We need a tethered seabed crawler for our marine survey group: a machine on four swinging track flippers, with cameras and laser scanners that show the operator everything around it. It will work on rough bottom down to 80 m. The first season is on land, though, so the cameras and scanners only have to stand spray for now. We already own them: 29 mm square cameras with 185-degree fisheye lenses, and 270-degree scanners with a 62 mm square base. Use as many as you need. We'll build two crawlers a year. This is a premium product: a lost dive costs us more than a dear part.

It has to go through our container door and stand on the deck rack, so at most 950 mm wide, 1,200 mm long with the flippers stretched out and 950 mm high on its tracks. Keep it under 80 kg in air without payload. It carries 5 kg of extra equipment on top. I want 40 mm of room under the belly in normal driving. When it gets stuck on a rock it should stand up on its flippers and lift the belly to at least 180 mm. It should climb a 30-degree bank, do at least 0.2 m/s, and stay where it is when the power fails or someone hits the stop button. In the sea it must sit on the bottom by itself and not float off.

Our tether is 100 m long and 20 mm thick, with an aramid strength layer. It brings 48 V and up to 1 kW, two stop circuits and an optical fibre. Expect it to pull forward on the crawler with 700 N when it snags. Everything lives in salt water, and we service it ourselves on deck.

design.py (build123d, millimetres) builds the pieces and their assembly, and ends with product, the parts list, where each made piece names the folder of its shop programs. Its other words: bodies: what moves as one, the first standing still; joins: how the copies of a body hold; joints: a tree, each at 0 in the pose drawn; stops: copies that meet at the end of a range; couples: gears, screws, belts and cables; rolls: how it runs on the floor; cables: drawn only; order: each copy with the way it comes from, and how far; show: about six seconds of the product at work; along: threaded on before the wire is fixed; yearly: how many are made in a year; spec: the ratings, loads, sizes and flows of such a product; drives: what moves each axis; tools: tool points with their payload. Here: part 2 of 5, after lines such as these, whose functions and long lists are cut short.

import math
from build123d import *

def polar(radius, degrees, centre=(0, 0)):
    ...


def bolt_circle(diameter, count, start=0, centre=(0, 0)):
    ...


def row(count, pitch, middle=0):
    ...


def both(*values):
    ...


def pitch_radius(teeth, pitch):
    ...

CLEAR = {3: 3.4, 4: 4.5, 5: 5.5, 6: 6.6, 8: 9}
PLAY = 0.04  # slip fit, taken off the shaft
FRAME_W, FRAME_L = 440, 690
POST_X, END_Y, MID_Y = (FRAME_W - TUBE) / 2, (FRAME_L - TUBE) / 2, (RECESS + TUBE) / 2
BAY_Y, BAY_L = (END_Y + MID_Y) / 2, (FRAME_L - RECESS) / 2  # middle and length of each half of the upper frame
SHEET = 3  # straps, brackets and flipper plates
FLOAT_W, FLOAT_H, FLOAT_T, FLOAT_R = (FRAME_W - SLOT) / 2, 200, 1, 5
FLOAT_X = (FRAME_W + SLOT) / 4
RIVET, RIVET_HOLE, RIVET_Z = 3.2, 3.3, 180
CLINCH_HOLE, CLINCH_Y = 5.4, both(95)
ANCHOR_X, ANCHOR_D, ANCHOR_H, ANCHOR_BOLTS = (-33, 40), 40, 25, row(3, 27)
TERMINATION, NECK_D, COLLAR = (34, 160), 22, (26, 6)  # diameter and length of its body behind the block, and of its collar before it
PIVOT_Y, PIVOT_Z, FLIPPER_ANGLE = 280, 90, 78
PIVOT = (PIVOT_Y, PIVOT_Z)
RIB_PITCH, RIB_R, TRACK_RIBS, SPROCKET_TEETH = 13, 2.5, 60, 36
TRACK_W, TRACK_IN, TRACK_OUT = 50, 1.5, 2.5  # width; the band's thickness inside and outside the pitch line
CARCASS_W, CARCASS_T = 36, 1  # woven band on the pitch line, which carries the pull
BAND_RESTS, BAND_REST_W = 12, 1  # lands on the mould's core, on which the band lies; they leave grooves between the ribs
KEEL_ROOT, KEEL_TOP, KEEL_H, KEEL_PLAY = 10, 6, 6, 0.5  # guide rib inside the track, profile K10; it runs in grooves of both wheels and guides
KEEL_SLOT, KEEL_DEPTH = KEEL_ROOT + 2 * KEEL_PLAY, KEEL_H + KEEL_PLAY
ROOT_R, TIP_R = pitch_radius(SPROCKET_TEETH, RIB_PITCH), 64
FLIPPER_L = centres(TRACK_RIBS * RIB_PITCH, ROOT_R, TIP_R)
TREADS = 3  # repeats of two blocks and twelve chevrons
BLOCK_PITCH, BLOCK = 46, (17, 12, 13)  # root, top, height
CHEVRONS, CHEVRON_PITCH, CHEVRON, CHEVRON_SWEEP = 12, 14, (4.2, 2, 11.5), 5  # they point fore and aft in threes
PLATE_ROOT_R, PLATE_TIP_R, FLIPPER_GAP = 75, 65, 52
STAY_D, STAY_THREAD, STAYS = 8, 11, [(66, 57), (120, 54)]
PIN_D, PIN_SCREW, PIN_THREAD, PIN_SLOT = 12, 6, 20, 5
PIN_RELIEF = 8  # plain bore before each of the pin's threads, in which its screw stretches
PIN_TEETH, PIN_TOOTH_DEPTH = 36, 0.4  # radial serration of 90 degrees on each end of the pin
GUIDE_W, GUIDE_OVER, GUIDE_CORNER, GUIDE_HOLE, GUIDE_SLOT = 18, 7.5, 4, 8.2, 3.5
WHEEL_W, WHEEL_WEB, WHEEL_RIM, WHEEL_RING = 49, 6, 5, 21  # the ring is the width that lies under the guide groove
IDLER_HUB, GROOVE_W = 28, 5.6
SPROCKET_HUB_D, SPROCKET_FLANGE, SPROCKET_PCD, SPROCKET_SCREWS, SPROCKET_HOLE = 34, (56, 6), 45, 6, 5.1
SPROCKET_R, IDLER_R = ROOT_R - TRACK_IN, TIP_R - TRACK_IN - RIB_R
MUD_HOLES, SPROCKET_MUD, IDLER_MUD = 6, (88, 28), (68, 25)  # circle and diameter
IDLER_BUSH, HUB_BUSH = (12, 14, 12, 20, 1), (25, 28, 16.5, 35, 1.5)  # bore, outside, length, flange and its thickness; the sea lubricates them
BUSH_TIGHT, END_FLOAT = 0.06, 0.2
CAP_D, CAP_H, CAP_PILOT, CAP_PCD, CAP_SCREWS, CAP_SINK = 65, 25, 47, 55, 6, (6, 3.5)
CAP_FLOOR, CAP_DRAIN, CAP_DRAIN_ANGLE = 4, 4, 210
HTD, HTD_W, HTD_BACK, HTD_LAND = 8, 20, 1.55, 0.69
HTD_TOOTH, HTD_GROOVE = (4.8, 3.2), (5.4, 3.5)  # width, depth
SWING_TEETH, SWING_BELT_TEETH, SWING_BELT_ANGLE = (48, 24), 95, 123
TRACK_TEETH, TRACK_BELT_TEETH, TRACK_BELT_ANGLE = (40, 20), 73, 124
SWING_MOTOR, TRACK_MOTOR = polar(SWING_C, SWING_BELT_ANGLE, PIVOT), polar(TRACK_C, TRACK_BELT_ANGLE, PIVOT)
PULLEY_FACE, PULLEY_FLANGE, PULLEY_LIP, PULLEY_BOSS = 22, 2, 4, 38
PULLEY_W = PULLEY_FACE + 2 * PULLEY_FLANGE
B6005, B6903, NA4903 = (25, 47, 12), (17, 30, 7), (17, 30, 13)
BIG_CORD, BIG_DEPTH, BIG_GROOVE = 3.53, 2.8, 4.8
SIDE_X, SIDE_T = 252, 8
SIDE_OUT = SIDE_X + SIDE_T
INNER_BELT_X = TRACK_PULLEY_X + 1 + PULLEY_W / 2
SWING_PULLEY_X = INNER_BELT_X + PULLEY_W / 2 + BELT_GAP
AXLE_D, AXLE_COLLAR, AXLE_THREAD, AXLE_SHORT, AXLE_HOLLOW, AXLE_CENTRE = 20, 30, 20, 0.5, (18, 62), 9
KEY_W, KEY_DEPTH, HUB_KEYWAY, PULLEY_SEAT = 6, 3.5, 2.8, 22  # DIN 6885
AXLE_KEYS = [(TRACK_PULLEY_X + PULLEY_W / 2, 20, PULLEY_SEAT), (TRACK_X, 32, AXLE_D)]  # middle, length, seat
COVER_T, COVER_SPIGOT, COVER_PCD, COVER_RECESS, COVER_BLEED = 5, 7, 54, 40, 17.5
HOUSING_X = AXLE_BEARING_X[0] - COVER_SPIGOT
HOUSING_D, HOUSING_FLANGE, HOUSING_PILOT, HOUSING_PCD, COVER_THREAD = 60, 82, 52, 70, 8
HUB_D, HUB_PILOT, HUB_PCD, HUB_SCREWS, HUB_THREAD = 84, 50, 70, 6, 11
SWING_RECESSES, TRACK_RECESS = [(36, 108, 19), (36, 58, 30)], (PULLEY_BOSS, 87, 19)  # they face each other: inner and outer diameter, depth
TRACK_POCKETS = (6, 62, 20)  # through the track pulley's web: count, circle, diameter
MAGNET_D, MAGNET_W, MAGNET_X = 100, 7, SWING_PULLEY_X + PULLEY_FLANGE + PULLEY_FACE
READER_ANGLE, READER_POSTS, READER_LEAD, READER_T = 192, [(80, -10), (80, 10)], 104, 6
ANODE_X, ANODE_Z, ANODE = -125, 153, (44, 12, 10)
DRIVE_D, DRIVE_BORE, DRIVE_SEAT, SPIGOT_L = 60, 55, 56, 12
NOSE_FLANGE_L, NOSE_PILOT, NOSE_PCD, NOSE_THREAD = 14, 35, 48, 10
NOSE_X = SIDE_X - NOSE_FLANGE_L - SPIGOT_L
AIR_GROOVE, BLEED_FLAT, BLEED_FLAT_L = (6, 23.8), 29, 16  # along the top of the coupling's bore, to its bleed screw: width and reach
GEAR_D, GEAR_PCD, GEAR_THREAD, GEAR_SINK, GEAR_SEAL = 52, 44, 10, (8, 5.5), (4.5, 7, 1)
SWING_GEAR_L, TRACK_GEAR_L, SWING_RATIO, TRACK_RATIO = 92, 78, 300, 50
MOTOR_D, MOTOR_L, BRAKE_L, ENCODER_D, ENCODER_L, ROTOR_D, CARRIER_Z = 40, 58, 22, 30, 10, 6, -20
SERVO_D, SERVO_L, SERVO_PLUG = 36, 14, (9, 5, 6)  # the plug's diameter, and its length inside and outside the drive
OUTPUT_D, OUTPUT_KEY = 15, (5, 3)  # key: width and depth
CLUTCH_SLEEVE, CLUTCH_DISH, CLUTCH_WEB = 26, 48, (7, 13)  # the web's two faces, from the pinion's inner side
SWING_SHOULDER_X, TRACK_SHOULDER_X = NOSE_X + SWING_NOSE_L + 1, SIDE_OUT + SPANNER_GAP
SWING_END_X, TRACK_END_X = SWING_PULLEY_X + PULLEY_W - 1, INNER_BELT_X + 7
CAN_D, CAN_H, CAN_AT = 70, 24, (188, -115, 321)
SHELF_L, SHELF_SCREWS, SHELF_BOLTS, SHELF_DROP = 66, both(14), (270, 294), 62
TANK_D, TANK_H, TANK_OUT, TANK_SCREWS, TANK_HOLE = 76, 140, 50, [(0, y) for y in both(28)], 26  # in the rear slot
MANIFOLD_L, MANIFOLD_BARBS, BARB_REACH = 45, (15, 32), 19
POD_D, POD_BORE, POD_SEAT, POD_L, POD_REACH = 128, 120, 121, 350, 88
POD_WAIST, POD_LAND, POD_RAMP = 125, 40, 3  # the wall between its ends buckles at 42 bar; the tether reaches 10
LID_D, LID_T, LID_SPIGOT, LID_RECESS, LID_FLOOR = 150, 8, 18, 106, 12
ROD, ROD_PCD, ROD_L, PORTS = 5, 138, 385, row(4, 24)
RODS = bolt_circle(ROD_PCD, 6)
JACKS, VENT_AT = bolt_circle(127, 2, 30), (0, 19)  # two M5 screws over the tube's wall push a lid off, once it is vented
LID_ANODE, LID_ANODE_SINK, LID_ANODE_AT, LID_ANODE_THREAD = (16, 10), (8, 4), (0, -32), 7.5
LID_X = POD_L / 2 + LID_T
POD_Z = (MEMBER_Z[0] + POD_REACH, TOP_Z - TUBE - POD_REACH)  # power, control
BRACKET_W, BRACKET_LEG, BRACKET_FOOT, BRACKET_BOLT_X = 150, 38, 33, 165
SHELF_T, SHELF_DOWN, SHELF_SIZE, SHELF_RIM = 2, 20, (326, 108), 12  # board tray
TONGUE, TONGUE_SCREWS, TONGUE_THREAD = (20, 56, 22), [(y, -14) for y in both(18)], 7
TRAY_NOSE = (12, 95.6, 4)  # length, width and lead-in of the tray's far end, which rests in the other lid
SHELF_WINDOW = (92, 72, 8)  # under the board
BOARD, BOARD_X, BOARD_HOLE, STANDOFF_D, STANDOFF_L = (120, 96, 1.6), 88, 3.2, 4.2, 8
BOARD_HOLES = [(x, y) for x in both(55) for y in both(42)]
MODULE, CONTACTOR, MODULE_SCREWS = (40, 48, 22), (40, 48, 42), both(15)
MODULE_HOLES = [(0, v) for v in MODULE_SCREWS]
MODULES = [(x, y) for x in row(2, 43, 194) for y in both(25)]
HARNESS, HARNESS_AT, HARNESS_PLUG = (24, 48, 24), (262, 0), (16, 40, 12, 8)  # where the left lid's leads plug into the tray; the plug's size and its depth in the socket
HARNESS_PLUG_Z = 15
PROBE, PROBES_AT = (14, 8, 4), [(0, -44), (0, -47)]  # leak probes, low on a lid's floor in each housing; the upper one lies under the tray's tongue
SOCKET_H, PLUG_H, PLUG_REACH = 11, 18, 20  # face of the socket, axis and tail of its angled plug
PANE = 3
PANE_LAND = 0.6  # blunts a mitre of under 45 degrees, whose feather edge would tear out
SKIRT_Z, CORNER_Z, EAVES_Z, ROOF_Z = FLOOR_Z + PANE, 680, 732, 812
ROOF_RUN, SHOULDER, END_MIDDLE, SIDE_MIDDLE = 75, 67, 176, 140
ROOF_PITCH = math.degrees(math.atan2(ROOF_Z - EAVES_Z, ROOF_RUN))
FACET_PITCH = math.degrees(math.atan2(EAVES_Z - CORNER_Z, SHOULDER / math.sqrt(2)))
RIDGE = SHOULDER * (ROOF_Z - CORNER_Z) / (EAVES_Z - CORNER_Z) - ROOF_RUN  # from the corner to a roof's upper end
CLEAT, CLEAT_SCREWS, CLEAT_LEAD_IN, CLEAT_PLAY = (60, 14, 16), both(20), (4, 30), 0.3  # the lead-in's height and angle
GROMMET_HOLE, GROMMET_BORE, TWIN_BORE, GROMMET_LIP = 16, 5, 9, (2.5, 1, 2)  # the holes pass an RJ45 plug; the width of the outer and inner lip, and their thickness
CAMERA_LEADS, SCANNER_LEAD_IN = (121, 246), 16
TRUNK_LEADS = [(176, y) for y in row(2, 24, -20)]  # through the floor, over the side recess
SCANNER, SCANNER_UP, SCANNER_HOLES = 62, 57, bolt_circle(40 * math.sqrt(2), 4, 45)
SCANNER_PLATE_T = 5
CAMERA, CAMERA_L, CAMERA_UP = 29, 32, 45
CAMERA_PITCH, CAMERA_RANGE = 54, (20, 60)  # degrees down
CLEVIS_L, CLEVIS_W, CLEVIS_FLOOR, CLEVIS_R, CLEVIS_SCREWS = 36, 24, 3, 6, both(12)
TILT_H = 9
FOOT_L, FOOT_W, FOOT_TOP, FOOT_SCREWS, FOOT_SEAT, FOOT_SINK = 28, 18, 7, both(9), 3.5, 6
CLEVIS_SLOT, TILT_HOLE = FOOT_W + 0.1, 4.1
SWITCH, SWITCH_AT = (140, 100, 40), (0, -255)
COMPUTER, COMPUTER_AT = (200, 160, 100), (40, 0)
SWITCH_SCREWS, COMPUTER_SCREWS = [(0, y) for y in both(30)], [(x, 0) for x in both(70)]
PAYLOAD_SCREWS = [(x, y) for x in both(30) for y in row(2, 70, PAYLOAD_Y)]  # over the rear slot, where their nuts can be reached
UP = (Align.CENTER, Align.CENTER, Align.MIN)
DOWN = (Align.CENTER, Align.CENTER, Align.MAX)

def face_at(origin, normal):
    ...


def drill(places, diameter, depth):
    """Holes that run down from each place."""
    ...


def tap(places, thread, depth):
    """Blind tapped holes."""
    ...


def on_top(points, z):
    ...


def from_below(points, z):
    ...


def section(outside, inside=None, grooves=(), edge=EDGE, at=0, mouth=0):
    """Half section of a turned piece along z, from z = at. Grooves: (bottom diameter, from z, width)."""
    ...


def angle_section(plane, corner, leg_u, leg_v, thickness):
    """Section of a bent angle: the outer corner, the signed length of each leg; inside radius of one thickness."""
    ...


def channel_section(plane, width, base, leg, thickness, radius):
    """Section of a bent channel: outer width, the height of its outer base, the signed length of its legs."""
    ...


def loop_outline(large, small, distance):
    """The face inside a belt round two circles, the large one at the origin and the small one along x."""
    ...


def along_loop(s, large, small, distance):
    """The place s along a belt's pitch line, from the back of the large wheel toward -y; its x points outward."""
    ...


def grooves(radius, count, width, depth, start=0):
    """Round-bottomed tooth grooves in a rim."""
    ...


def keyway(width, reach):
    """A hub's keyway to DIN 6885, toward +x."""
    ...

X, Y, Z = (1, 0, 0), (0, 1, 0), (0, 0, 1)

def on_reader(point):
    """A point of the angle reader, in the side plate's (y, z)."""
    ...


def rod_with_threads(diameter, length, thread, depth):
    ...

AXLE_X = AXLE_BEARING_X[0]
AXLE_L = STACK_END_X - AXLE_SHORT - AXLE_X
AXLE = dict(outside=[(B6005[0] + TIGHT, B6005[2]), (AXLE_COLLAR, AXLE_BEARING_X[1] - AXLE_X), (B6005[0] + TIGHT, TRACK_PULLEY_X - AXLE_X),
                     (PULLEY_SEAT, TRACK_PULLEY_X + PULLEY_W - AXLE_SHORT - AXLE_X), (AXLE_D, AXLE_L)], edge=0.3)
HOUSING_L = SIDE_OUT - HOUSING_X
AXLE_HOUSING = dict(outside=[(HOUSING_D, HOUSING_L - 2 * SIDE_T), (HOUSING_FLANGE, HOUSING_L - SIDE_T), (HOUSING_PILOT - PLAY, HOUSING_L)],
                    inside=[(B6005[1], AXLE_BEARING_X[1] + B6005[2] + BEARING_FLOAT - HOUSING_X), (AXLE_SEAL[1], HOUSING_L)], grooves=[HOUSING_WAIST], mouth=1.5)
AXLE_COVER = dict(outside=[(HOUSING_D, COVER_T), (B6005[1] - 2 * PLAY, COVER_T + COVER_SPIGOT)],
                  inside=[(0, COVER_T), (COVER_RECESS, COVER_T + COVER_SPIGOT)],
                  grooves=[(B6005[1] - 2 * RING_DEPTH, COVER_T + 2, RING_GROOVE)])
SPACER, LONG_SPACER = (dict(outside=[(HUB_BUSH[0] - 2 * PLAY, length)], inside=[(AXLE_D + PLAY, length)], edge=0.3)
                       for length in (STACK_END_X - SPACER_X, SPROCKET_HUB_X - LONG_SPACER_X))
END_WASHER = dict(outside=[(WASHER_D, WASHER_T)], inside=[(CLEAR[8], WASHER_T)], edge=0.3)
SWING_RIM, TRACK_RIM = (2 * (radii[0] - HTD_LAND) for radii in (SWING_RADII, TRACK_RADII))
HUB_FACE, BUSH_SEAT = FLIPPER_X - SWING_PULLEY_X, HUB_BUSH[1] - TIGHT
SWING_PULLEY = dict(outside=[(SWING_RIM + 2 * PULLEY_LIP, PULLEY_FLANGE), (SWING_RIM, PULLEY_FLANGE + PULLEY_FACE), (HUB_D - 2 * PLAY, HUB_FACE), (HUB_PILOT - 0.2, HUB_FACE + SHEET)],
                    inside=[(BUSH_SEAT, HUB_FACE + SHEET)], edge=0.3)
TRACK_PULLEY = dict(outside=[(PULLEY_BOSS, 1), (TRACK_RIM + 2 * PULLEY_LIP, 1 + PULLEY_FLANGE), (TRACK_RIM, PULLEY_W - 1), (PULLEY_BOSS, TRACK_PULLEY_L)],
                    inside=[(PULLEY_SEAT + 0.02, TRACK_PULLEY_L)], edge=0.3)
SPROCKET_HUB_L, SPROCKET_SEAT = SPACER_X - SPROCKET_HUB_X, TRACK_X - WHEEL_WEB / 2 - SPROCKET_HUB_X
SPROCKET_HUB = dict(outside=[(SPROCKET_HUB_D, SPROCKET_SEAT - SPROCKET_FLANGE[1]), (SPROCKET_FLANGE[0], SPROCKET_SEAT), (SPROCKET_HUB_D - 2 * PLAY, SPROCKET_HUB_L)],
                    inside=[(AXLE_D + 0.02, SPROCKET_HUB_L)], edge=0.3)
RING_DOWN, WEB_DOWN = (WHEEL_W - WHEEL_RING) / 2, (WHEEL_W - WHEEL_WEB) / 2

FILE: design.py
SPROCKET_GROOVE, IDLER_GROOVE = ((2 * (r - TRACK_IN - KEEL_DEPTH), (WHEEL_W - KEEL_SLOT) / 2, KEEL_SLOT) for r in (ROOT_R, TIP_R))
SPROCKET_RECESS = (2 * (SPROCKET_R - WHEEL_RIM) - GROOVE_W, SPROCKET_GROOVE[0] - 2 * WHEEL_RIM)
IDLER_RECESS = (2 * (IDLER_R - WHEEL_RIM), IDLER_GROOVE[0] - 2 * WHEEL_RIM)
SPROCKET = dict(outside=[(2 * SPROCKET_R, WHEEL_W)], grooves=[SPROCKET_GROOVE],
                inside=[(SPROCKET_RECESS[0], RING_DOWN), (SPROCKET_RECESS[1], WEB_DOWN), (SPROCKET_HUB_D, WHEEL_W - WEB_DOWN), (SPROCKET_RECESS[1], WHEEL_W - RING_DOWN), (SPROCKET_RECESS[0], WHEEL_W)])
IDLER = dict(outside=[(2 * IDLER_R, WHEEL_W)], inside=[(IDLER_BUSH[1] - BUSH_TIGHT, WHEEL_W)], grooves=[IDLER_GROOVE])
CAP_BORE_L = SHEET + CAP_H - CAP_FLOOR
HUB_CAP = dict(outside=[(CAP_PILOT - 0.2, SHEET), (CAP_D, SHEET + CAP_H)], inside=[(BUSH_SEAT, CAP_BORE_L), (0, SHEET + CAP_H)])
CAP_DRAIN_AT = (*polar(CAP_D / 2, CAP_DRAIN_ANGLE), CAP_BORE_L - CAP_DRAIN)


def make_axle():
    with BuildPart() as axle:
        revolve(section(**AXLE), Axis.Z)
        tap([(0, 0, AXLE_L)], 8, AXLE_THREAD)
        with Locations((0, 0, AXLE_L)):
            Cone(0, AXLE_CENTRE / 2, AXLE_CENTRE / 2 / math.tan(math.radians(30)), align=DOWN, mode=Mode.SUBTRACT)
        drill(from_below([(0, 0)], 0), *AXLE_HOLLOW)
        for x, length, seat in AXLE_KEYS:
            with BuildSketch(Plane.YZ.offset(seat / 2 - KEY_DEPTH)):
                with Locations((0, x - AXLE_X)):
                    SlotOverall(length, KEY_W, rotation=90)
            extrude(amount=KEY_W, mode=Mode.SUBTRACT)
    return axle.part


def make_axle_housing():
    with BuildPart() as housing:
        revolve(section(**AXLE_HOUSING), Axis.Z)
        drill(on_top(bolt_circle(HOUSING_PCD, 4, 45), HOUSING_L - SIDE_T), 6, SIDE_T)
        tap(from_below(bolt_circle(COVER_PCD, 4), 0), 3, COVER_THREAD)
    return housing.part


def make_axle_cover():
    with BuildPart() as cover:
        revolve(section(**AXLE_COVER), Axis.Z)
        drill(on_top(bolt_circle(COVER_PCD, 4), COVER_T), CLEAR[3], COVER_T)
        drill([(0, 0, COVER_T)], 5, COVER_T)  # for the hose nipple
        drill([(COVER_BLEED, 0, COVER_T)], 4, COVER_T)  # for the bleed screw, on top
    return cover.part


def turned(steps):
    with BuildPart() as piece:
        revolve(section(**steps), Axis.Z)
    return piece.part


def make_spacer():
    return turned(SPACER)


def make_long_spacer():
    return turned(LONG_SPACER)


def make_end_washer():
    return turned(END_WASHER)


def make_swing_pulley():
    """The hollow swing shaft: an HTD 8M rim, the seat of two bushes and the flange for the flipper."""
    with BuildPart() as pulley:
        revolve(section(**SWING_PULLEY), Axis.Z)
        extrude(grooves(SWING_RIM / 2, SWING_TEETH[0], *HTD_GROOVE).moved(Pos(0, 0, PULLEY_FLANGE)), amount=PULLEY_FACE, mode=Mode.SUBTRACT)
        for inner, outer, depth in SWING_RECESSES:
            revolve(section([(outer, depth)], [(inner, depth)], edge=0), Axis.Z, mode=Mode.SUBTRACT)
        tap(on_top(bolt_circle(HUB_PCD, HUB_SCREWS), HUB_FACE), 6, HUB_THREAD)
    return pulley.part


def make_track_pulley():
    (inner, outer, depth), (count, circle, diameter) = TRACK_RECESS, TRACK_POCKETS
    with BuildPart() as pulley:
        revolve(section(**TRACK_PULLEY), Axis.Z)
        extrude(grooves(TRACK_RIM / 2, TRACK_TEETH[0], *HTD_GROOVE).moved(Pos(0, 0, 1 + PULLEY_FLANGE)), amount=PULLEY_FACE, mode=Mode.SUBTRACT)
        revolve(section([(outer, depth)], [(inner, depth)], edge=0, at=PULLEY_W - 1 - depth), Axis.Z, mode=Mode.SUBTRACT)
        drill(on_top(bolt_circle(circle, count, 30), PULLEY_W - 1), diameter, PULLEY_W)
        keyway(KEY_W, PULLEY_SEAT / 2 + HUB_KEYWAY)
    return pulley.part


def make_sprocket_hub():
    with BuildPart() as hub:
        revolve(section(**SPROCKET_HUB), Axis.Z)
        drill(on_top(bolt_circle(SPROCKET_PCD, SPROCKET_SCREWS, 30), SPROCKET_SEAT), 5, SPROCKET_FLANGE[1])
        keyway(KEY_W, AXLE_D / 2 + HUB_KEYWAY)
    return hub.part


def make_sprocket():
    with BuildPart() as wheel:
        revolve(section(**SPROCKET), Axis.Z)
        extrude(grooves(SPROCKET_R, SPROCKET_TEETH, GROOVE_W, GROOVE_W / 2), amount=WHEEL_W, mode=Mode.SUBTRACT)
        drill(on_top(bolt_circle(SPROCKET_MUD[0], MUD_HOLES), WHEEL_W), SPROCKET_MUD[1], WHEEL_W)
        drill(on_top(bolt_circle(SPROCKET_PCD, SPROCKET_SCREWS, 30), WHEEL_W), SPROCKET_HOLE, WHEEL_W)
    return wheel.part


def make_idler():
    with BuildPart() as wheel:
        revolve(section(**IDLER), Axis.Z)
        for diameter, depth in zip(IDLER_RECESS, (RING_DOWN, WEB_DOWN)):
            for start in (0, WHEEL_W - depth):
                revolve(section([(diameter, depth)], [(IDLER_HUB, depth)], edge=0, at=start), Axis.Z, mode=Mode.SUBTRACT)
        drill(on_top(bolt_circle(IDLER_MUD[0], MUD_HOLES), WHEEL_W), IDLER_MUD[1], WHEEL_W)
    return wheel.part


def make_idler_pin():
    """Its serrated ends bite into the flipper plates beside their slots, and keep the track's tension."""
    with BuildPart() as pin:
        add(rod_with_threads(PIN_D - 2 * PLAY, FLIPPER_GAP, PIN_SCREW, PIN_THREAD))
        drill([(0, 0, FLIPPER_GAP), *from_below([(0, 0)], 0)], CLEAR[PIN_SCREW], PIN_RELIEF)
        with BuildSketch(Plane.YZ.offset(PIN_SCREW / 2)) as vees:
            with Locations((0, 0), (0, FLIPPER_GAP)):
                RegularPolygon(PIN_TOOTH_DEPTH, 4)
        notches = extrude(vees.sketch, amount=PIN_D / 2, mode=Mode.PRIVATE)
        with PolarLocations(0, PIN_TEETH):
            add(notches, mode=Mode.SUBTRACT)
    return pin.part


def make_stay():
    return rod_with_threads(STAY_D, FLIPPER_GAP, 4, STAY_THREAD)


STAY_SPAN = math.dist(*STAYS)
STAY_POINTS = [(s, side * w) for side in (-1, 1) for s, w in STAYS]


def make_track_guide():
    """Slides over two stays and backs the straight run of the track."""
    with BuildPart() as guide:
        Box(STAY_SPAN + 2 * GUIDE_OVER, GUIDE_W, FLIPPER_GAP - 0.4)
        chamfer(guide.edges().filter_by(Axis.Z).group_by(Axis.Y)[-1], GUIDE_CORNER)
        with Locations((0, GUIDE_W / 2, 0)):
            Box(2 * STAY_SPAN, 2 * GUIDE_SLOT, KEEL_SLOT, mode=Mode.SUBTRACT)
        drill([(x, 0, FLIPPER_GAP / 2) for x in both(STAY_SPAN / 2)], GUIDE_HOLE, FLIPPER_GAP)
    return guide.part


def flipper_plate(pilot, circle, count, hole):
    with BuildPart() as plate:
        with BuildSketch():
            add(loop_outline(PLATE_ROOT_R, PLATE_TIP_R, FLIPPER_L))
            with Locations((FLIPPER_L, 0)):
                SlotCenterToCenter(PIN_SLOT, CLEAR[PIN_SCREW], mode=Mode.SUBTRACT)  # tensions the track
        extrude(amount=SHEET)
        drill([(0, 0, SHEET)], pilot, SHEET)
        drill(on_top(bolt_circle(circle, count), SHEET), hole, SHEET)
        drill(on_top(STAY_POINTS, SHEET), CLEAR[4], SHEET)
    return plate.part


def make_inner_flipper_plate():
    return flipper_plate(HUB_PILOT, HUB_PCD, HUB_SCREWS, CLEAR[6])


def make_outer_flipper_plate():
    return flipper_plate(CAP_PILOT, CAP_PCD, CAP_SCREWS, 3)


def make_hub_cap():
    top = on_top(bolt_circle(CAP_PCD, CAP_SCREWS), SHEET + CAP_H)
    with BuildPart() as cap:
        revolve(section(**HUB_CAP), Axis.Z)
        drill(top, CLEAR[3], CAP_H)
        drill(top, *CAP_SINK)
        drill([face_at(CAP_DRAIN_AT, (*polar(1, CAP_DRAIN_ANGLE), 0))], CAP_DRAIN, CAP_D / 2)
    return cap.part


def track_place(s):
    return along_loop(s, ROOT_R, TIP_R, FLIPPER_L)


def lugs():
    """(place along the track, section, sweep) of each lug; a block stands on the floor."""
    period = TRACK_RIBS * RIB_PITCH / TREADS
    first = ROOT_R * math.radians(90 - FLIPPER_ANGLE) - BLOCK_PITCH / 2
    tread = [(s, BLOCK, 0) for s in both(BLOCK_PITCH / 2)]
    tread += [(period / 2 + s, CHEVRON, CHEVRON_SWEEP * (1 if k // 3 % 2 else -1)) for k, s in enumerate(row(CHEVRONS, CHEVRON_PITCH))]
    return [(first + k * period + s, lug, sweep) for k in range(TREADS) for s, lug, sweep in tread]


def lug_section(place, lug, shift):
    (root, top, height), sunk = lug, TRACK_OUT / 2
    root += (root - top) * (TRACK_OUT - sunk) / height
    corners = [(sunk, -root / 2), (TRACK_OUT + height, -top / 2), (TRACK_OUT + height, top / 2), (sunk, root / 2)]
    with BuildSketch(place) as lug:
        Polygon(*[(u, v + shift) for u, v in corners], align=None)
    return lug.sketch


def carcass_section():
    with BuildSketch() as band:
        add(loop_outline(ROOT_R + CARCASS_T / 2, TIP_R + CARCASS_T / 2, FLIPPER_L))
        add(loop_outline(ROOT_R - CARCASS_T / 2, TIP_R - CARCASS_T / 2, FLIPPER_L), mode=Mode.SUBTRACT)
    return band.sketch


def keel_section():
    """Half of the guide rib, at the back of the sprocket."""
    with BuildSketch(Plane.XZ) as keel:
        root = TRACK_IN - ROOT_R
        Polygon((-ROOT_R, 0), (root + KEEL_H, 0), (root + KEEL_H, KEEL_TOP / 2), (root, KEEL_ROOT / 2), (-ROOT_R, KEEL_ROOT / 2), align=None)
    return keel.sketch


def make_track():
    with BuildPart() as track:
        with BuildSketch():
            add(loop_outline(ROOT_R + TRACK_OUT, TIP_R + TRACK_OUT, FLIPPER_L))
            add(loop_outline(ROOT_R - TRACK_IN, TIP_R - TRACK_IN, FLIPPER_L), mode=Mode.SUBTRACT)
            with Locations(*[track_place(k * RIB_PITCH) * Pos(-TRACK_IN, 0) for k in range(TRACK_RIBS)]):
                Circle(RIB_R)
            with Locations(*[track_place((k * TRACK_RIBS / BAND_RESTS + 0.5) * RIB_PITCH) for k in range(BAND_RESTS)]):
                Rectangle(2 * TRACK_IN, BAND_REST_W, align=(Align.MAX, Align.CENTER), mode=Mode.SUBTRACT)
        extrude(amount=TRACK_W / 2)
        sweep(keel_section(), loop_outline(ROOT_R, TIP_R, FLIPPER_L).wire())
        halves = []
        for s, lug, lean in lugs():
            place = track_place(s)
            way = Plane(place).y_dir * -lean + Vector(0, 0, TRACK_W / 2)
            halves.append(extrude(lug_section(place, lug, lean / 2), amount=way.length, dir=way, mode=Mode.PRIVATE))
        add(halves)
        extrude(carcass_section(), amount=CARCASS_W / 2, mode=Mode.SUBTRACT)
        mirror(about=Plane.XY)
    return track.part


# Electronics housings

POD_TUBE = dict(outside=[(POD_D, POD_L)], inside=[(POD_SEAT, LID_SPIGOT + 2), (POD_BORE, POD_L - LID_SPIGOT - 2), (POD_SEAT, POD_L)], mouth=3)
LID_L = LID_SPIGOT + LID_T
LID_GROOVES = (3, 10)
POD_LID = dict(outside=[(POD_SEAT - 0.1, LID_SPIGOT), (LID_D, LID_L)], inside=[(LID_RECESS, LID_L - LID_FLOOR), (0, LID_L)],
               grooves=[(POD_SEAT - 2 * BIG_DEPTH, z, BIG_GROOVE) for z in LID_GROOVES], edge=1)


def make_housing_tube():
    with BuildPart() as tube:
        revolve(section(**POD_TUBE), Axis.Z)
        with BuildSketch(Plane.XZ):
            Polygon((POD_D / 2, POD_LAND), (POD_D / 2, POD_L - POD_LAND), (POD_WAIST / 2, POD_L - POD_LAND - POD_RAMP), (POD_WAIST / 2, POD_LAND + POD_RAMP), align=None)
        revolve(axis=Axis.Z, mode=Mode.SUBTRACT)
    return tube.part


def make_housing_lid():
    with BuildPart() as lid:
        revolve(section(**POD_LID), Axis.Z)
        drill(on_top(RODS, LID_L), CLEAR[ROD], LID_T)
        drill(on_top(JACKS, LID_L), 5, LID_T)
        drill([(*VENT_AT, LID_L)], 4, LID_FLOOR)
        tap([(*LID_ANODE_AT, LID_L)], 4, LID_ANODE_THREAD)
        drill(on_top([(x, 0) for x in PORTS], LID_L), 12, LID_FLOOR)  # M12 x 1.5 for bulkhead sockets
        tap(from_below([(x, z - SHELF_DOWN) for x, z in TONGUE_SCREWS], LID_L - LID_FLOOR), 4, TONGUE_THREAD)
    return lid.part


def make_housing_bracket():
    """The origin is on the housing's axis, on the lid's face."""
    with BuildPart() as bracket:
        extrude(angle_section(Plane.XZ, (SHEET, POD_REACH), -BRACKET_FOOT, -BRACKET_LEG, SHEET), amount=BRACKET_W / 2, both=True)
        drill([face_at((SHEET, y, z), X) for y, z in RODS[1:3]], CLEAR[ROD], SHEET)
        drill([(BRACKET_BOLT_X - LID_X, y, POD_REACH) for y in both(MID_Y)], CLEAR[5], SHEET)
    return bracket.part


def tray_nose():
    length, width, lead_in = TRAY_NOSE
    with BuildSketch() as nose:
        with Locations((SHELF_SIZE[0], 0)):
            Rectangle(length, width, align=(Align.MIN, Align.CENTER))
        chamfer(nose.vertices().group_by(Axis.X)[-1], lead_in)
    return nose.sketch


def tray_window():
    with BuildSketch() as window:
        with Locations((BOARD_X, 0)):
            RectangleRounded(*SHELF_WINDOW)
    return window.sketch


def make_board_tray():
    """The origin is on the lid's floor, level with the tray's top."""
    (length, width), (tongue_l, tongue_w, tongue_drop) = SHELF_SIZE, TONGUE
    with BuildPart() as tray:
        extrude(channel_section(Plane.YZ.offset(tongue_l), width, -SHELF_T, SHELF_T + SHELF_RIM, SHELF_T, SHELF_T), amount=length - tongue_l, dir=X)
        extrude(angle_section(Plane.XZ, (0, 0), tongue_l, -tongue_drop, SHELF_T), amount=tongue_w / 2, both=True)
        extrude(tray_nose(), amount=-SHELF_T)
        extrude(tray_window(), amount=-SHELF_T, mode=Mode.SUBTRACT)
        drill([face_at((SHELF_T, y, z), X) for y, z in TONGUE_SCREWS], CLEAR[4], SHELF_T)
        drill([(BOARD_X + x, y, 0) for x, y in BOARD_HOLES], STANDOFF_D, SHELF_T)
        drill([(x, y + v, 0) for x, y in MODULES + [HARNESS_AT] for v in MODULE_SCREWS], CLEAR[3], SHELF_T)
    return tray.part


def bare_board():
    with BuildPart() as board:
        Box(*BOARD, align=UP)
        drill(on_top(BOARD_HOLES, BOARD[2]), BOARD_HOLE, BOARD[2])
    return board.part


def make_power_board():
    return bare_board()


def make_controller_board():
    return bare_board()


# Clear cover. The roof's panes are given by their outer faces, on z = 0; their inner faces lie above.

HALF_W, HALF_L = FRAME_W / 2, FRAME_L / 2
SLOPE_L = math.hypot(ROOF_RUN, ROOF_Z - EAVES_Z)
ROOF_NORMAL = Vector(0, *polar(1, 90 - ROOF_PITCH))
FACET_NORMAL = Vector(*polar(math.sin(math.radians(FACET_PITCH)), 45), math.cos(math.radians(FACET_PITCH)))
SHOULDER_NORMAL = Vector(EAVES_Z - CORNER_Z, 0, SHOULDER)
HIP = 90 - ROOF_NORMAL.get_angle(FACET_NORMAL) / 2  # angles between a pane's outer face and its edge
ROOF_MITRE, FACET_MITRE, FACET_FOOT = 90 - ROOF_PITCH / 2, 90 - FACET_PITCH / 2, FACET_NORMAL.get_angle(SHOULDER_NORMAL)
FACET_EAVES, FACET_TOP = ((z - CORNER_Z) / math.sin(math.radians(FACET_PITCH)) for z in (EAVES_Z, ROOF_Z))


def roof_edges(half):
    """(corner, angle of the edge that starts there), anticlockwise; y runs up the slope."""
    return [((SHOULDER - half, 0), ROOF_PITCH), ((half - SHOULDER, 0), HIP), ((half - RIDGE, SLOPE_L), ROOF_MITRE), ((RIDGE - half, SLOPE_L), HIP)]


END_ROOF, SIDE_ROOF = roof_edges(HALF_W), roof_edges(HALF_L)
FACET_WIDE, FACET_NARROW = SHOULDER / math.sqrt(2), (RIDGE - ROOF_RUN) / math.sqrt(2)
FACET = [((0, 0), FACET_FOOT), ((FACET_WIDE, FACET_EAVES), HIP), ((FACET_NARROW, FACET_TOP), FACET_MITRE),
         ((-FACET_NARROW, FACET_TOP), HIP), ((-FACET_WIDE, FACET_EAVES), FACET_FOOT)]
TOP_CORNER = [(HALF_W - ROOF_RUN, HALF_L - RIDGE), (HALF_W - RIDGE, HALF_L - ROOF_RUN)]
TOP_PANE = [((sx * x, sy * y), angle) for sx, sy in ((1, 1), (-1, 1), (-1, -1), (1, -1))
            for (x, y), angle in zip(TOP_CORNER[::sx * sy], (FACET_MITRE, ROOF_MITRE))]


def mitred_pane(edges, screws=(), leads=()):
    corners = [Vector(corner) for corner, _ in edges]
    with BuildPart() as pane:
        with BuildSketch():
            Polygon(*corners, align=None)
        extrude(amount=PANE)
        for start, end, (_, angle) in zip(corners, corners[1:] + corners[:1], edges):
            (outward, lift), away = polar(1, 90 - angle), (end - start).normalized().cross(Vector(Z))
            split(bisect_by=Plane(start, z_dir=away * outward + Vector(Z) * lift), keep=Keep.BOTTOM)
            if angle < 45:
                split(bisect_by=Plane(start - away * PANE_LAND * lift / outward, z_dir=away), keep=Keep.BOTTOM)
        if screws:
            drill(on_top(screws, PANE), CLEAR[3], PANE)
        if leads:
            drill(on_top(leads, PANE), GROMMET_HOLE, PANE)
    return pane.part


ROOF_HOLES = [(x, SCANNER_UP + y) for x, y in SCANNER_HOLES]
SCANNER_LEADS = [(0, y) for y in both(HALF_L - ROOF_RUN - SCANNER_LEAD_IN)] + [(-x, 0) for x in both(HALF_W - ROOF_RUN - SCANNER_LEAD_IN)]


def make_end_roof():
    return mitred_pane(END_ROOF, ROOF_HOLES)


def make_side_roof():
    return mitred_pane(SIDE_ROOF, ROOF_HOLES)


def make_corner_facet():
    return mitred_pane(FACET, [(0, CAMERA_UP + v) for v in CLEVIS_SCREWS])


def make_top_pane():
    return mitred_pane(TOP_PANE, leads=[(x, y) for x in both(CAMERA_LEADS[0]) for y in both(CAMERA_LEADS[1])] + SCANNER_LEADS)


def skirt_wing(length, short):
    """From the seam to the corner; short: by how much it stops before the corner."""
    height, corner = EAVES_Z - SKIRT_Z, CORNER_Z - SKIRT_Z
    with BuildPart() as wing:
        with BuildSketch():
            Polygon((0, 0), (length, 0), (length, corner), (length - SHOULDER, height), (0, height), align=None)
            with Locations((length - short, 0)):
                Rectangle(SHOULDER, height, align=Align.MIN, mode=Mode.SUBTRACT)
        extrude(amount=PANE / 2, both=True)
    return wing.part


def make_end_wing():
    return skirt_wing(HALF_W - END_MIDDLE / 2, 0)


def make_side_wing():
    return skirt_wing(HALF_L - SIDE_MIDDLE / 2, PANE)


def skirt_middle(width):
    with BuildPart() as pane:
        Box(width, EAVES_Z - SKIRT_Z, PANE, align=(Align.CENTER, Align.MIN, Align.MAX))
        drill([(x, CLEAT[2] / 2, 0) for x in CLEAT_SCREWS], CLEAR[4], PANE)
    return pane.part


def make_end_skirt():
    return skirt_middle(END_MIDDLE)


def make_side_skirt():
    return skirt_middle(SIDE_MIDDLE)


FLOOR_SCREWS = [(x, y + v) for x in both(FLOAT_X) for y in both(BAY_Y) for v in CLINCH_Y]
BOX_SCREWS = [(at[0] + u, at[1] + v) for at, screws in ((SWITCH_AT, SWITCH_SCREWS), (COMPUTER_AT, COMPUTER_SCREWS)) for u, v in screws]


def make_cover_floor():
    with BuildPart() as floor:
        Box(FRAME_W, FRAME_L, PANE, align=UP)
        drill(on_top(FLOOR_SCREWS + BOX_SCREWS, PANE), CLEAR[4], PANE)
        drill(on_top(PAYLOAD_SCREWS, PANE), CLEAR[5], PANE)
        drill(on_top(TRUNK_LEADS, PANE), GROMMET_HOLE, PANE)
    return floor.part


def cleat_outline():
    """(up, outward): the hood slides down its bevel."""
    (_, depth, height), (drop, angle) = CLEAT, CLEAT_LEAD_IN
    return [(0, -depth), (height, -depth), (height, -drop * math.tan(math.radians(angle))), (height - drop, 0), (0, 0)]


def make_cleat():
    length, depth, height = CLEAT
    with BuildPart() as cleat:
        with BuildSketch(Plane.YZ):
            Polygon(*cleat_outline(), align=None)
        extrude(amount=length / 2, both=True)
        drill([(x, height / 2, 0) for x in CLEAT_SCREWS], 4, depth)
    return cleat.part


def make_scanner_plate():
    with BuildPart() as plate:
        with BuildSketch():
            RectangleRounded(SCANNER, SCANNER, 4)
        extrude(amount=SCANNER_PLATE_T)
        drill(on_top(SCANNER_HOLES, SCANNER_PLATE_T), CLEAR[3], SCANNER_PLATE_T)
    return plate.part

def make_camera_clevis():
    """The camera looks along x."""
    foot = CLEVIS_R * math.sqrt(2) + TILT_H - CLEVIS_FLOOR
    shoulder = polar(CLEVIS_R, 45, (0, TILT_H))
    with BuildPart() as clevis:
        with BuildSketch(Plane.XZ) as cheek:
            Rectangle(CLEVIS_L, CLEVIS_FLOOR, align=(Align.CENTER, Align.MIN))
            Polygon((-foot, CLEVIS_FLOOR), (foot, CLEVIS_FLOOR), shoulder, (-shoulder[0], shoulder[1]), align=None)
            with Locations((0, TILT_H)):
                Circle(CLEVIS_R)
            fillet([v for v in cheek.sketch_local.vertices() if abs(abs(v.X) - foot) < 0.01], 5.5)
        extrude(amount=CLEVIS_W / 2, both=True)
        with Locations((0, 0, CLEVIS_FLOOR)):
            Box(CLEVIS_L, CLEVIS_SLOT, CLEVIS_L, align=UP, mode=Mode.SUBTRACT)
        drill([face_at((0, CLEVIS_W / 2, TILT_H), Y)], TILT_HOLE, CLEVIS_W)
        drill([(x, 0, CLEVIS_FLOOR) for x in CLEVIS_SCREWS], 3, CLEVIS_FLOOR)
    return clevis.part


def make_camera_foot():
    """The origin is on the tilt axis. Heel and toe meet the clevis's floor at the ends of the range."""
    drop = TILT_H - CLEVIS_FLOOR
    heel, toe = ((FOOT_L / 2 * math.sin(a) - drop) / math.cos(a) for a in (math.radians(abs(end - FACET_PITCH)) for end in CAMERA_RANGE))
    with BuildPart() as foot:
        with BuildSketch(Plane.XZ):
            Polygon((-FOOT_L / 2, heel), (-1, 1 - drop), (FOOT_L / 2, toe), (FOOT_L / 2, FOOT_TOP), (-FOOT_L / 2, FOOT_TOP), align=None)
        extrude(amount=FOOT_W / 2, both=True)
        drill([face_at((0, FOOT_W / 2, 0), Y)], TILT_HOLE, FOOT_W)
        drill([(x, 0, FOOT_TOP) for x in FOOT_SCREWS], CLEAR[3], FOOT_TOP)
        drill([(x, 0, FOOT_SEAT) for x in FOOT_SCREWS], FOOT_SINK, FOOT_L)
    return foot.part


# Bought parts

BUTTON_HEAD = {3: (5.7, 1.65, 2), 4: (7.6, 2.2, 2.5), 5: (9.5, 2.75, 3), 6: (10.5, 3.3, 4), 8: (14, 4.4, 5)}  # ISO 7380: head, height, key
CAP_HEAD = {3: (5.5, 3, 2.5), 4: (7, 4, 3), 5: (8.5, 5, 4)}  # ISO 4762
NUT = {4: (7, 3.2, 5), 5: (8, 4.7, 6.2), 6: (10, 5.2, 7)}  # ISO 10511: flats, hexagon, height


def hexagon(across_flats, z=0):
    with BuildSketch(Plane.XY.offset(z)) as flats:
        RegularPolygon(across_flats / 2, 6, major_radius=False)
    return flats.sketch


def make_screw(standard, thread, length):
    head, height, key = (BUTTON_HEAD if standard == "ISO7380" else CAP_HEAD)[thread]
    with BuildPart() as screw:
        with BuildSketch(Plane.XZ):
            with BuildLine():
                crown = (0.65 * key, height) if standard == "ISO7380" else (0.45 * head, height)
                rim = (head / 2, 0.15 * height if standard == "ISO7380" else 0.9 * height)
                Polyline(crown, (0, height), (0, -length), (0.38 * thread, -length), (thread / 2, 0.12 * thread - length), (thread / 2, 0), (head / 2, 0), rim)
                RadiusArc(crown, rim, 0.7 * head)
            make_face()
        revolve(axis=Axis.Z)
        extrude(hexagon(key, height), amount=-0.55 * height, mode=Mode.SUBTRACT)
    return screw.part


HEX_SCREW_L = 15  # under the washer


def make_hex_screw():
    """M5 x 16, with its captive washer on z = 0."""
    with BuildPart() as screw:
        revolve(section([(5, HEX_SCREW_L), (10, HEX_SCREW_L + 1)], edge=0.3, at=-HEX_SCREW_L), Axis.Z)
        extrude(hexagon(8, 1), amount=3.5)
    return screw.part


def make_nut(thread):
    flats, body, height = NUT[thread]
    with BuildPart() as nut:
        extrude(hexagon(flats), amount=body)
        with Locations((0, 0, body)):
            Cone(0.47 * flats, 0.4 * flats, height - body, align=UP)
        drill([(0, 0, height)], thread, height)
    return nut.part


def make_ring(bore, outside, width):
    with BuildPart() as ring:
        Cylinder(outside / 2, width, align=UP)
        drill([(0, 0, width)], bore, width)
    return ring.part


def make_tie_rod():
    with BuildPart() as rod:
        Cylinder(ROD / 2, ROD_L, align=DOWN)
    return rod.part


def make_blind_rivet():
    grip = 2 * FLOAT_T
    with BuildPart() as rivet:
        revolve(section([(4.6, 2.5), (RIVET, 2.5 + grip)], [(2, 2.5 + grip)], edge=0, at=-2.5 - grip), Axis.Z)
        Cone(RIVET, 1.8, 1.1, align=UP)
        drill([(0, 0, 1.1)], 2, 1.1)
    return rivet.part


def make_clinch_nut():
    return turned(dict(outside=[(CLINCH_HOLE, 0.9), (7.9, 2.9)], inside=[(4, 2.9)], edge=0, at=-0.9))


def race(size):
    return size[0] + 0.32 * (size[1] - size[0])


def make_inner_ring(size):
    return turned(dict(outside=[(race(size), size[2])], inside=[(size[0], size[2])]))


def make_outer_ring(size):
    """With the balls or needles and their cage."""
    _, outside, width = size
    land = outside - 0.4 * (outside - race(size))
    return turned(dict(outside=[(outside, width)], inside=[(land, 0.3), (race(size) + 0.2, width - 0.3), (land, width)]))


def make_shaft_seal(size):
    """The lip's open side is on z = 0."""
    bore, outside, width = size
    return turned(dict(outside=[(outside, width)], inside=[(outside - 3, 2), (bore, 4), (bore + 1, width)], edge=0.3))


def make_o_ring(bore, cord):
    with BuildPart() as ring:
        Torus((bore + cord) / 2, cord / 2)
    return ring.part


def make_key(width, length):
    """DIN 6885 A: on the keyway's floor at x = 0, along z."""
    with BuildPart() as key:
        with BuildSketch(Plane.YZ):
            SlotOverall(length, width, rotation=90)
        extrude(amount=width)
    return key.part


def make_bush(size):
    """The flange seats on z = 0."""
    bore, outside, length, flange, thickness = size
    return turned(dict(outside=[(outside, length - thickness), (flange, length)], inside=[(bore, length)], edge=0.3, at=thickness - length))


def make_track_carcass():
    with BuildPart() as band:
        extrude(carcass_section(), amount=CARCASS_W / 2, both=True)
    return band.part


def make_gearhead(length, snout):
    """All the gear motor's parts but the encoder and servo drive share one origin, on the gearhead's face; its teeth are not drawn."""
    inside = [(ROTOR_D + 0.1, length + CARRIER_Z - 1), (37, length + CARRIER_Z + 9), (B6903[0] + 0.1, length + snout - 3), (25, length + snout)]
    with BuildPart() as case:
        revolve(section([(GEAR_D, length), (B6903[1] - PLAY, length + snout)], inside, at=-length), Axis.Z)
        drill(on_top(bolt_circle(GEAR_PCD, 4, 45), 0), 4, GEAR_THREAD)
    return case.part


def make_stator(gear_l):
    inside = [(ROTOR_D + 0.1, 8), (21, MOTOR_L - 8), (ROTOR_D + 0.1, MOTOR_L)]
    return turned(dict(outside=[(MOTOR_D, MOTOR_L)], inside=inside, at=-gear_l - MOTOR_L))


def make_brake(gear_l):
    inside = [(ROTOR_D + 0.1, 9), (32, 13), (ROTOR_D + 0.1, BRAKE_L)]
    return turned(dict(outside=[(MOTOR_D, BRAKE_L)], inside=inside, at=-gear_l - MOTOR_L - BRAKE_L))


def make_encoder():
    return turned(dict(outside=[(ENCODER_D, ENCODER_L)], inside=[(0, 3), (12, ENCODER_L)], at=-ENCODER_L))


def make_servo_drive():
    """Potted, on the encoder's back."""
    return turned(dict(outside=[(SERVO_D, SERVO_L)], inside=[(SERVO_PLUG[0], SERVO_PLUG[1]), (0, SERVO_L)], at=-SERVO_L))


def make_motor_plug():
    diameter, inside, outside = SERVO_PLUG
    return turned(dict(outside=[(diameter, inside), (diameter + 3, inside + outside)], at=-inside))


def make_rotor(gear_l):
    """Encoder magnet, brake disc, motor magnets and the shaft into the gearhead."""
    motor = ENCODER_L - 4 + BRAKE_L
    steps = [(10, 3), (ROTOR_D, motor - 12.5), (31, motor - 9.5), (ROTOR_D, motor + 9), (20, motor + MOTOR_L - 9), (ROTOR_D, motor + MOTOR_L + gear_l + CARRIER_Z + 4)]
    return turned(dict(outside=steps, edge=0, at=-gear_l - MOTOR_L - motor))


def make_output_shaft(journals, end_x, key):
    """journals: (diameter, up to z) from the planet carrier to the pinion's shoulder."""
    end = end_x - AXLE_SHORT - NOSE_X
    (width, depth), (middle, length) = OUTPUT_KEY, key
    steps = [(diameter, z - CARRIER_Z) for diameter, z in journals + [(OUTPUT_D - PLAY, end)]]
    with BuildPart() as shaft:
        revolve(section([(36, 8)] + steps, edge=0.3, at=CARRIER_Z), Axis.Z)
        drill([(0, 0, end)], 6, 14)
        drill(from_below([(0, 0)], CARRIER_Z), ROTOR_D + 0.4, 4.5)
        with BuildSketch(Plane.YZ.offset(OUTPUT_D / 2 - depth)):
            with Locations((0, middle - NOSE_X)):
                SlotOverall(length, width, rotation=90)
        extrude(amount=width, mode=Mode.SUBTRACT)
    return shaft.part


OUTPUT_KEYWAY = (OUTPUT_KEY[0], OUTPUT_D / 2 + 2.3)


def pinion(teeth, start, inside):
    """HTD 8M, from its inner side; start: the thickness of its flanges."""
    rim, width = 2 * (pitch_radius(teeth, HTD) - HTD_LAND), PULLEY_FACE + 2 * start
    flange = rim + 2 * PULLEY_LIP
    with BuildPart() as pulley:
        revolve(section([(flange, start), (rim, width - start), (flange, width)], inside[:-1] + [(inside[-1], width - 1.5), (rim - 4, width)], edge=0.3), Axis.Z)
        extrude(grooves(rim / 2, teeth, *HTD_GROOVE, start=180 / teeth).moved(Pos(0, 0, start)), amount=PULLEY_FACE, mode=Mode.SUBTRACT)
    return pulley.part


def make_track_pinion():
    with BuildPart() as pulley:
        add(pinion(TRACK_TEETH[1], INNER_BELT_X - PULLEY_FACE / 2 - TRACK_SHOULDER_X, [(OUTPUT_D, TRACK_END_X - TRACK_SHOULDER_X), 32]))
        keyway(*OUTPUT_KEYWAY)
    return pulley.part


def make_swing_pinion():
    """Dished on both sides of the web that the clutch grips."""
    return pinion(SWING_TEETH[1], PULLEY_FLANGE, [(CLUTCH_DISH, CLUTCH_WEB[0]), (CLUTCH_SLEEVE, CLUTCH_WEB[1]), CLUTCH_DISH])


def make_slip_clutch():
    """Keyed hub with its own back flange and lining; beyond the pinion's web lie lining, pressure plate, disc springs and nut.
    The springs' 3.6 kN close within the hub; the shaft's end screw only keeps it on."""
    side, length = SWING_PULLEY_X - SWING_SHOULDER_X, SWING_END_X - SWING_SHOULDER_X
    (inner, outer), plate = (side + z for z in CLUTCH_WEB), CLUTCH_DISH - 0.4
    with BuildPart() as clutch:
        revolve(section([(CLUTCH_SLEEVE, side), (plate, inner), (CLUTCH_SLEEVE, outer), (plate, outer + 5), (42, outer + 7), (36, length)], [(OUTPUT_D, length)]), Axis.Z)
        keyway(*OUTPUT_KEYWAY)
    return clutch.part


def make_toothed_belt(radii, distance, teeth):
    width, depth = HTD_TOOTH
    with BuildPart() as belt:
        with BuildSketch():
            add(loop_outline(*[r + HTD_BACK for r in radii], distance))
            add(loop_outline(*[r - HTD_LAND for r in radii], distance), mode=Mode.SUBTRACT)
            with Locations(*[along_loop(k * HTD, *radii, distance) * Pos(width / 2 - depth - HTD_LAND, 0) for k in range(teeth)]):
                Circle(width / 2)
        extrude(amount=HTD_W / 2, both=True)
    return belt.part


def make_angle_reader():
    """The origin is on the flipper's pivot, level with the ends of the two posts."""
    start, nose = SWING_RIM / 2 + 10, MAGNET_D / 2 + 1
    with BuildPart() as reader:
        with Locations((start, 0, 0)):
            Box(READER_LEAD + 6 - start, 30, READER_T, align=(Align.MIN, Align.CENTER, Align.MIN))
        with Locations((nose, 0, MAGNET_X + MAGNET_W - READER_T - SIDE_OUT - FLIPPER_GAP)):
            Box(READER_POSTS[0][0] - nose, 11, READER_T, align=(Align.MIN, Align.CENTER, Align.MIN))
        drill(on_top(READER_POSTS, READER_T), CLEAR[4], READER_T)
    return reader.part


def plug_pin(length):
    """The keyed pin of a wet-mate plug."""
    with BuildSketch(Plane.XY.offset(SOCKET_H - length)) as pin:
        Circle(4.5)
        with Locations((-4.5, 0)):
            Rectangle(2, 9, mode=Mode.SUBTRACT)
    return pin.sketch


def make_socket():
    with BuildPart() as socket:
        revolve(section([(12, 10), (14, 10 + SOCKET_H)], at=-10), Axis.Z)
        extrude(hexagon(16), amount=5)
        extrude(plug_pin(8), amount=8, mode=Mode.SUBTRACT)
    return socket.part


def make_plug():
    """Angled; it has its socket's origin, and its lead leaves along x."""
    with BuildPart() as plug:
        revolve(section([(17, 2 * (PLUG_H - SOCKET_H) + 1)], edge=1.5, at=SOCKET_H), Axis.Z)
        extrude(plug_pin(7), amount=7)
        with Locations(face_at((0, 0, PLUG_H), X)):
            Cylinder(6, PLUG_REACH, align=UP)
    return plug.part


def make_blanking_plug():
    with BuildPart() as plug:
        revolve(section([(12, 10)], at=-10), Axis.Z)
        extrude(hexagon(16), amount=5)
    return plug.part


def make_termination():
    """The tether's aramid is potted in a cone in its body, and its cores and fibre are spliced to three whips. Its shoulder lies on z = 0."""
    diameter, length = TERMINATION
    neck = length + ANCHOR_D + 0.2
    return turned(dict(outside=[(diameter, length), (NECK_D - 0.1, neck), (COLLAR[0], neck + COLLAR[1])], edge=1, at=-length))


def make_hose_nipple():
    with BuildPart() as nipple:
        revolve(section([(5, 6), (4.5, 15), (5.2, 18)], [(2.5, 18)], edge=0.3, at=-6), Axis.Z)
        extrude(hexagon(8), amount=4)
        drill([(0, 0, 4)], 2.5, 4)
    return nipple.part


CAN_SCREWS = [(POST_X - CAN_AT[0], v) for v in SHELF_SCREWS]
CAN_THREAD = 11


def make_compensator():
    with BuildPart() as can:
        revolve(section([(CAN_D, CAN_H)], edge=1.5), Axis.Z)
        drill(from_below(CAN_SCREWS, 0), 4, CAN_THREAD)
        drill([face_at((-CAN_D / 2, 0, CAN_H / 2), (-1, 0, 0))], 16, 5)
    return can.part


def make_motor_compensator():
    with BuildPart() as tank:
        revolve(section([(TANK_D, TANK_H)], [(16, 5), (0, TANK_H)], edge=1.5), Axis.Z)
        drill(from_below(TANK_SCREWS, 0), 4, CAN_THREAD)
    return tank.part


BARBS = [face_at((side * BARB_REACH, 0, z), (side, 0, 0)) for side in (1, -1) for z in MANIFOLD_BARBS]


def make_manifold():
    """Four hose barbs, and the fill valve under the cap at its end."""
    with BuildPart() as manifold:
        revolve(section([(16, 5 + MANIFOLD_L - 10), (20, 5 + MANIFOLD_L)], at=-5), Axis.Z)
        for z in (1, 19):
            extrude(hexagon(20, z), amount=9)
        with Locations(*BARBS):
            Cylinder(2.25, BARB_REACH, align=DOWN)
    return manifold.part


def make_anode():
    with BuildPart() as anode:
        Box(*ANODE, align=UP)
        fillet(anode.edges().filter_by(Axis.X).group_by(Axis.Z)[-1], 2)
        drill([(0, 0, ANODE[2])], CLEAR[4], ANODE[2])
    return anode.part


def make_lid_anode():
    height = LID_ANODE[1]
    return turned(dict(outside=[LID_ANODE], inside=[(CLEAR[4], height - LID_ANODE_SINK[1]), (LID_ANODE_SINK[0], height)], edge=0.3))


def make_case(size, screws=(), thread=3):
    """A bought unit in a plain case, with tapped holes underneath."""
    with BuildPart() as case:
        with BuildSketch():
            RectangleRounded(*size[:2], 3)
        extrude(amount=size[2])
        if screws:
            drill(from_below(screws, 0), thread, 8)
    return case.part


def make_tray_socket():
    """Its mouth faces along x."""
    _, width, height, depth = HARNESS_PLUG
    with BuildPart() as socket:
        add(make_case(HARNESS, MODULE_HOLES))
        with Locations((HARNESS[0] / 2, 0, HARNESS_PLUG_Z)):
            Box(2 * depth, width, height, mode=Mode.SUBTRACT)
    return socket.part


def make_tray_plug():
    """The origin is the middle of its socket's mouth."""
    length, width, height, depth = HARNESS_PLUG
    with BuildPart() as plug:
        with Locations((-depth, 0, 0)):
            Box(depth + length, width, height, align=(Align.MIN, Align.CENTER, Align.CENTER))
    return plug.part


def make_leak_probe():
    return make_case(PROBE)


def make_computer():
    width, length, height = COMPUTER
    with BuildPart() as case:
        add(make_case(COMPUTER, COMPUTER_SCREWS, 4))
        with BuildSketch(Plane.YZ.offset(width / 2)):
            with Locations((0, 0.65 * height)):
                with GridLocations(9, 9, 16, 6):
                    Rectangle(6, 6)
        extrude(amount=-1.5, mode=Mode.SUBTRACT)
    return case.part


def make_grommet(bore, hole=GROMMET_HOLE, panel=PANE):
    """The panel's outer face lies on z = 0. It is slit, to go round its lead; the slit lies shut."""
    wider, barb, lip = GROMMET_LIP
    outside = [(hole + 2 * barb, lip), (hole, lip + panel), (hole + 2 * wider, 2 * lip + panel)]
    return turned(dict(outside=outside, inside=[(bore, 2 * lip + panel)], edge=0.3, at=-lip - panel))


def make_scanner():
    """Finned base, conical window and cap; its lead leaves along y."""
    base, window, top, fins = 38, 71, 87.5, 15
    with BuildPart() as scanner:
        Box(SCANNER, SCANNER, base, align=UP)
        chamfer(scanner.edges().filter_by(Axis.Z), 3)
        chamfer(scanner.edges().group_by(Axis.Z)[-1], 2)
        with BuildSketch():
            with PolarLocations(SCANNER / 2, 4):
                with GridLocations(0, 7, 1, 8):
                    Rectangle(5, 3.5)
        extrude(amount=fins, mode=Mode.SUBTRACT)
        with Locations((0, SCANNER / 2 - 2, base - 2)):
            Box(SCANNER - 10, 8, 12, align=(Align.CENTER, Align.MAX, Align.MIN))
        with Locations((0, 0, base)):
            Cone(22, 25, window - base, align=UP)
        with BuildSketch(Plane.XY.offset(window)) as cap:
            Rectangle(56, 56)
            chamfer(cap.vertices(), 9)
        extrude(amount=top - window)
        chamfer(scanner.edges().group_by(Axis.Z)[-1], 3)
        drill(on_top(bolt_circle(60, 4, 45), top), 7, 5)
        drill(from_below(SCANNER_HOLES, 0), 3, 9)
    return scanner.part


C_MOUNT, CAMERA_PLUG = (25.4, 4), (10, 36, 1)  # diameter and length; the plug's height over the optical axis


def make_camera():
    """The origin is the middle of its underside; it looks along x."""
    with BuildPart() as camera:
        Box(CAMERA_L, CAMERA, CAMERA, align=UP)
        chamfer(camera.edges().filter_by(Axis.X), 1.5)
        drill([face_at((CAMERA_L / 2, 0, CAMERA / 2), X)], C_MOUNT[0], C_MOUNT[1] + 2)
        drill([face_at((-CAMERA_L / 2, 0, CAMERA / 2 + CAMERA_PLUG[2]), (-1, 0, 0))], 7, 5)
        drill(from_below([(x, 0) for x in FOOT_SCREWS], 0), 3, 5.5)
    return camera.part


def make_lens():
    steps = [C_MOUNT, (31, 16), (33, 20), (31, 34), (33, 42), (30, 51), (52, 54), (58, 64)]
    with BuildPart() as lens:
        revolve(section(steps, [(0, 62), (50, 64)], edge=0.8, at=-C_MOUNT[1]), Axis.Z)
        with BuildSketch(Plane.XZ):
            with BuildLine():
                Polyline((0, 65), (0, 58), (22, 58))
                RadiusArc((0, 65), (22, 58), 38)
            make_face()
        revolve(axis=Axis.Z)
    return lens.part


def make_camera_plug():
    diameter, length, _ = CAMERA_PLUG
    return turned(dict(outside=[(7, 5), (diameter, length - 3), (7.5, length + 5)], at=-5))


# Where each copy stands. Copies of one piece are listed corner by corner.

CORNERS = [(1, -1), (-1, -1), (1, 1), (-1, 1)]
CORNER_NAMES = ["front right", "front left", "rear right", "rear left"]
SIDES, ENDS = (1, -1), (-1, 1)
MOTORS = [(SWING_MOTOR, SWING_BELT_ANGLE), (TRACK_MOTOR, TRACK_BELT_ANGLE)]
FLIP = Rot(180, 0, 0)


def place(origin, z=Z, x=None):
    return Location(Plane(origin, x_dir=x, z_dir=z))


def upright(origin, outward):
    """Own z outward, own y up."""
    return place(origin, outward, Vector(Z).cross(Vector(outward)))


def axial(*spots):
    """At each corner, own z along the axles. A spot: x, (y, z), the angle of own x, and -1 if it points inboard."""
    return [place((sx * x, sy * y, z), (sx * (way[0] if way else 1), 0, 0), (0, sy * polar(1, turn)[0], polar(1, turn)[1]))
            for sx, sy in CORNERS for x, (y, z), turn, *way in spots]


def flat(*spots):
    """At each corner, for a piece that is centred on its thickness and keeps its own x and y in the (y, z) of the corner."""
    return [place((sx * x, sy * y, z), (sy, 0, 0), (0, sy * polar(1, turn)[0], polar(1, turn)[1])) for sx, sy in CORNERS for x, (y, z), turn in spots]


def on(frames, *offsets):
    return [frame * (o if isinstance(o, Location) else Pos(*o)) for frame in frames for o in offsets]


def on_flipper(point):
    return polar(point[1], FLIPPER_ANGLE + 90, polar(point[0], FLIPPER_ANGLE, PIVOT))


def sloping(origin, outward, pitch):
    """On the cover's outer face: own z out of it, own y up the slope."""
    outward = Vector(outward).normalized()
    level, rise = polar(1, pitch)
    return place(origin, outward * rise + Vector(Z) * level, Vector(Z).cross(outward))


TIP = on_flipper((FLIPPER_L, 0))
STAY_SPOTS = [on_flipper(p) for p in STAY_POINTS]
POST_SPOTS = [on_reader(p) for p in READER_POSTS]
GUIDE_LEAN = math.degrees(math.atan2(STAYS[1][1] - STAYS[0][1], STAYS[1][0] - STAYS[0][0]))
GUIDE_MIDDLE = [(a + b) / 2 for a, b in zip(*STAYS)]
DRIVES = axial(*[(NOSE_X, motor, 0) for motor, _ in MOTORS])
GEAR_SEATS = on(DRIVES, *on_top(bolt_circle(GEAR_PCD, 4, 45), SPIGOT_L + NOSE_FLANGE_L - GEAR_SINK[1]))
OUTPUTS = axial(*[(NOSE_X, motor, turn) for motor, turn in MOTORS])
COUPLINGS = [place((0, sy * y, z), (side * sy, 0, 0), Z) for sy in ENDS for (y, z), side in ((SWING_MOTOR, 1), (TRACK_MOTOR, -1))]
GEAR_LENGTHS = (SWING_GEAR_L, TRACK_GEAR_L)
ENCODERS = [drive * Pos(0, 0, -GEAR_LENGTHS[k % 2] - MOTOR_L - BRAKE_L) for k, drive in enumerate(DRIVES)]
AXLE_COVERS = axial((HOUSING_X - COVER_T, PIVOT, 90))
BLEEDS = on(COUPLINGS, face_at((BLEED_FLAT, 0, 0), X)) + on(AXLE_COVERS, *from_below([(COVER_BLEED, 0)], 0))
PODS = [place((0, 0, z), X, Y) for z in POD_Z]
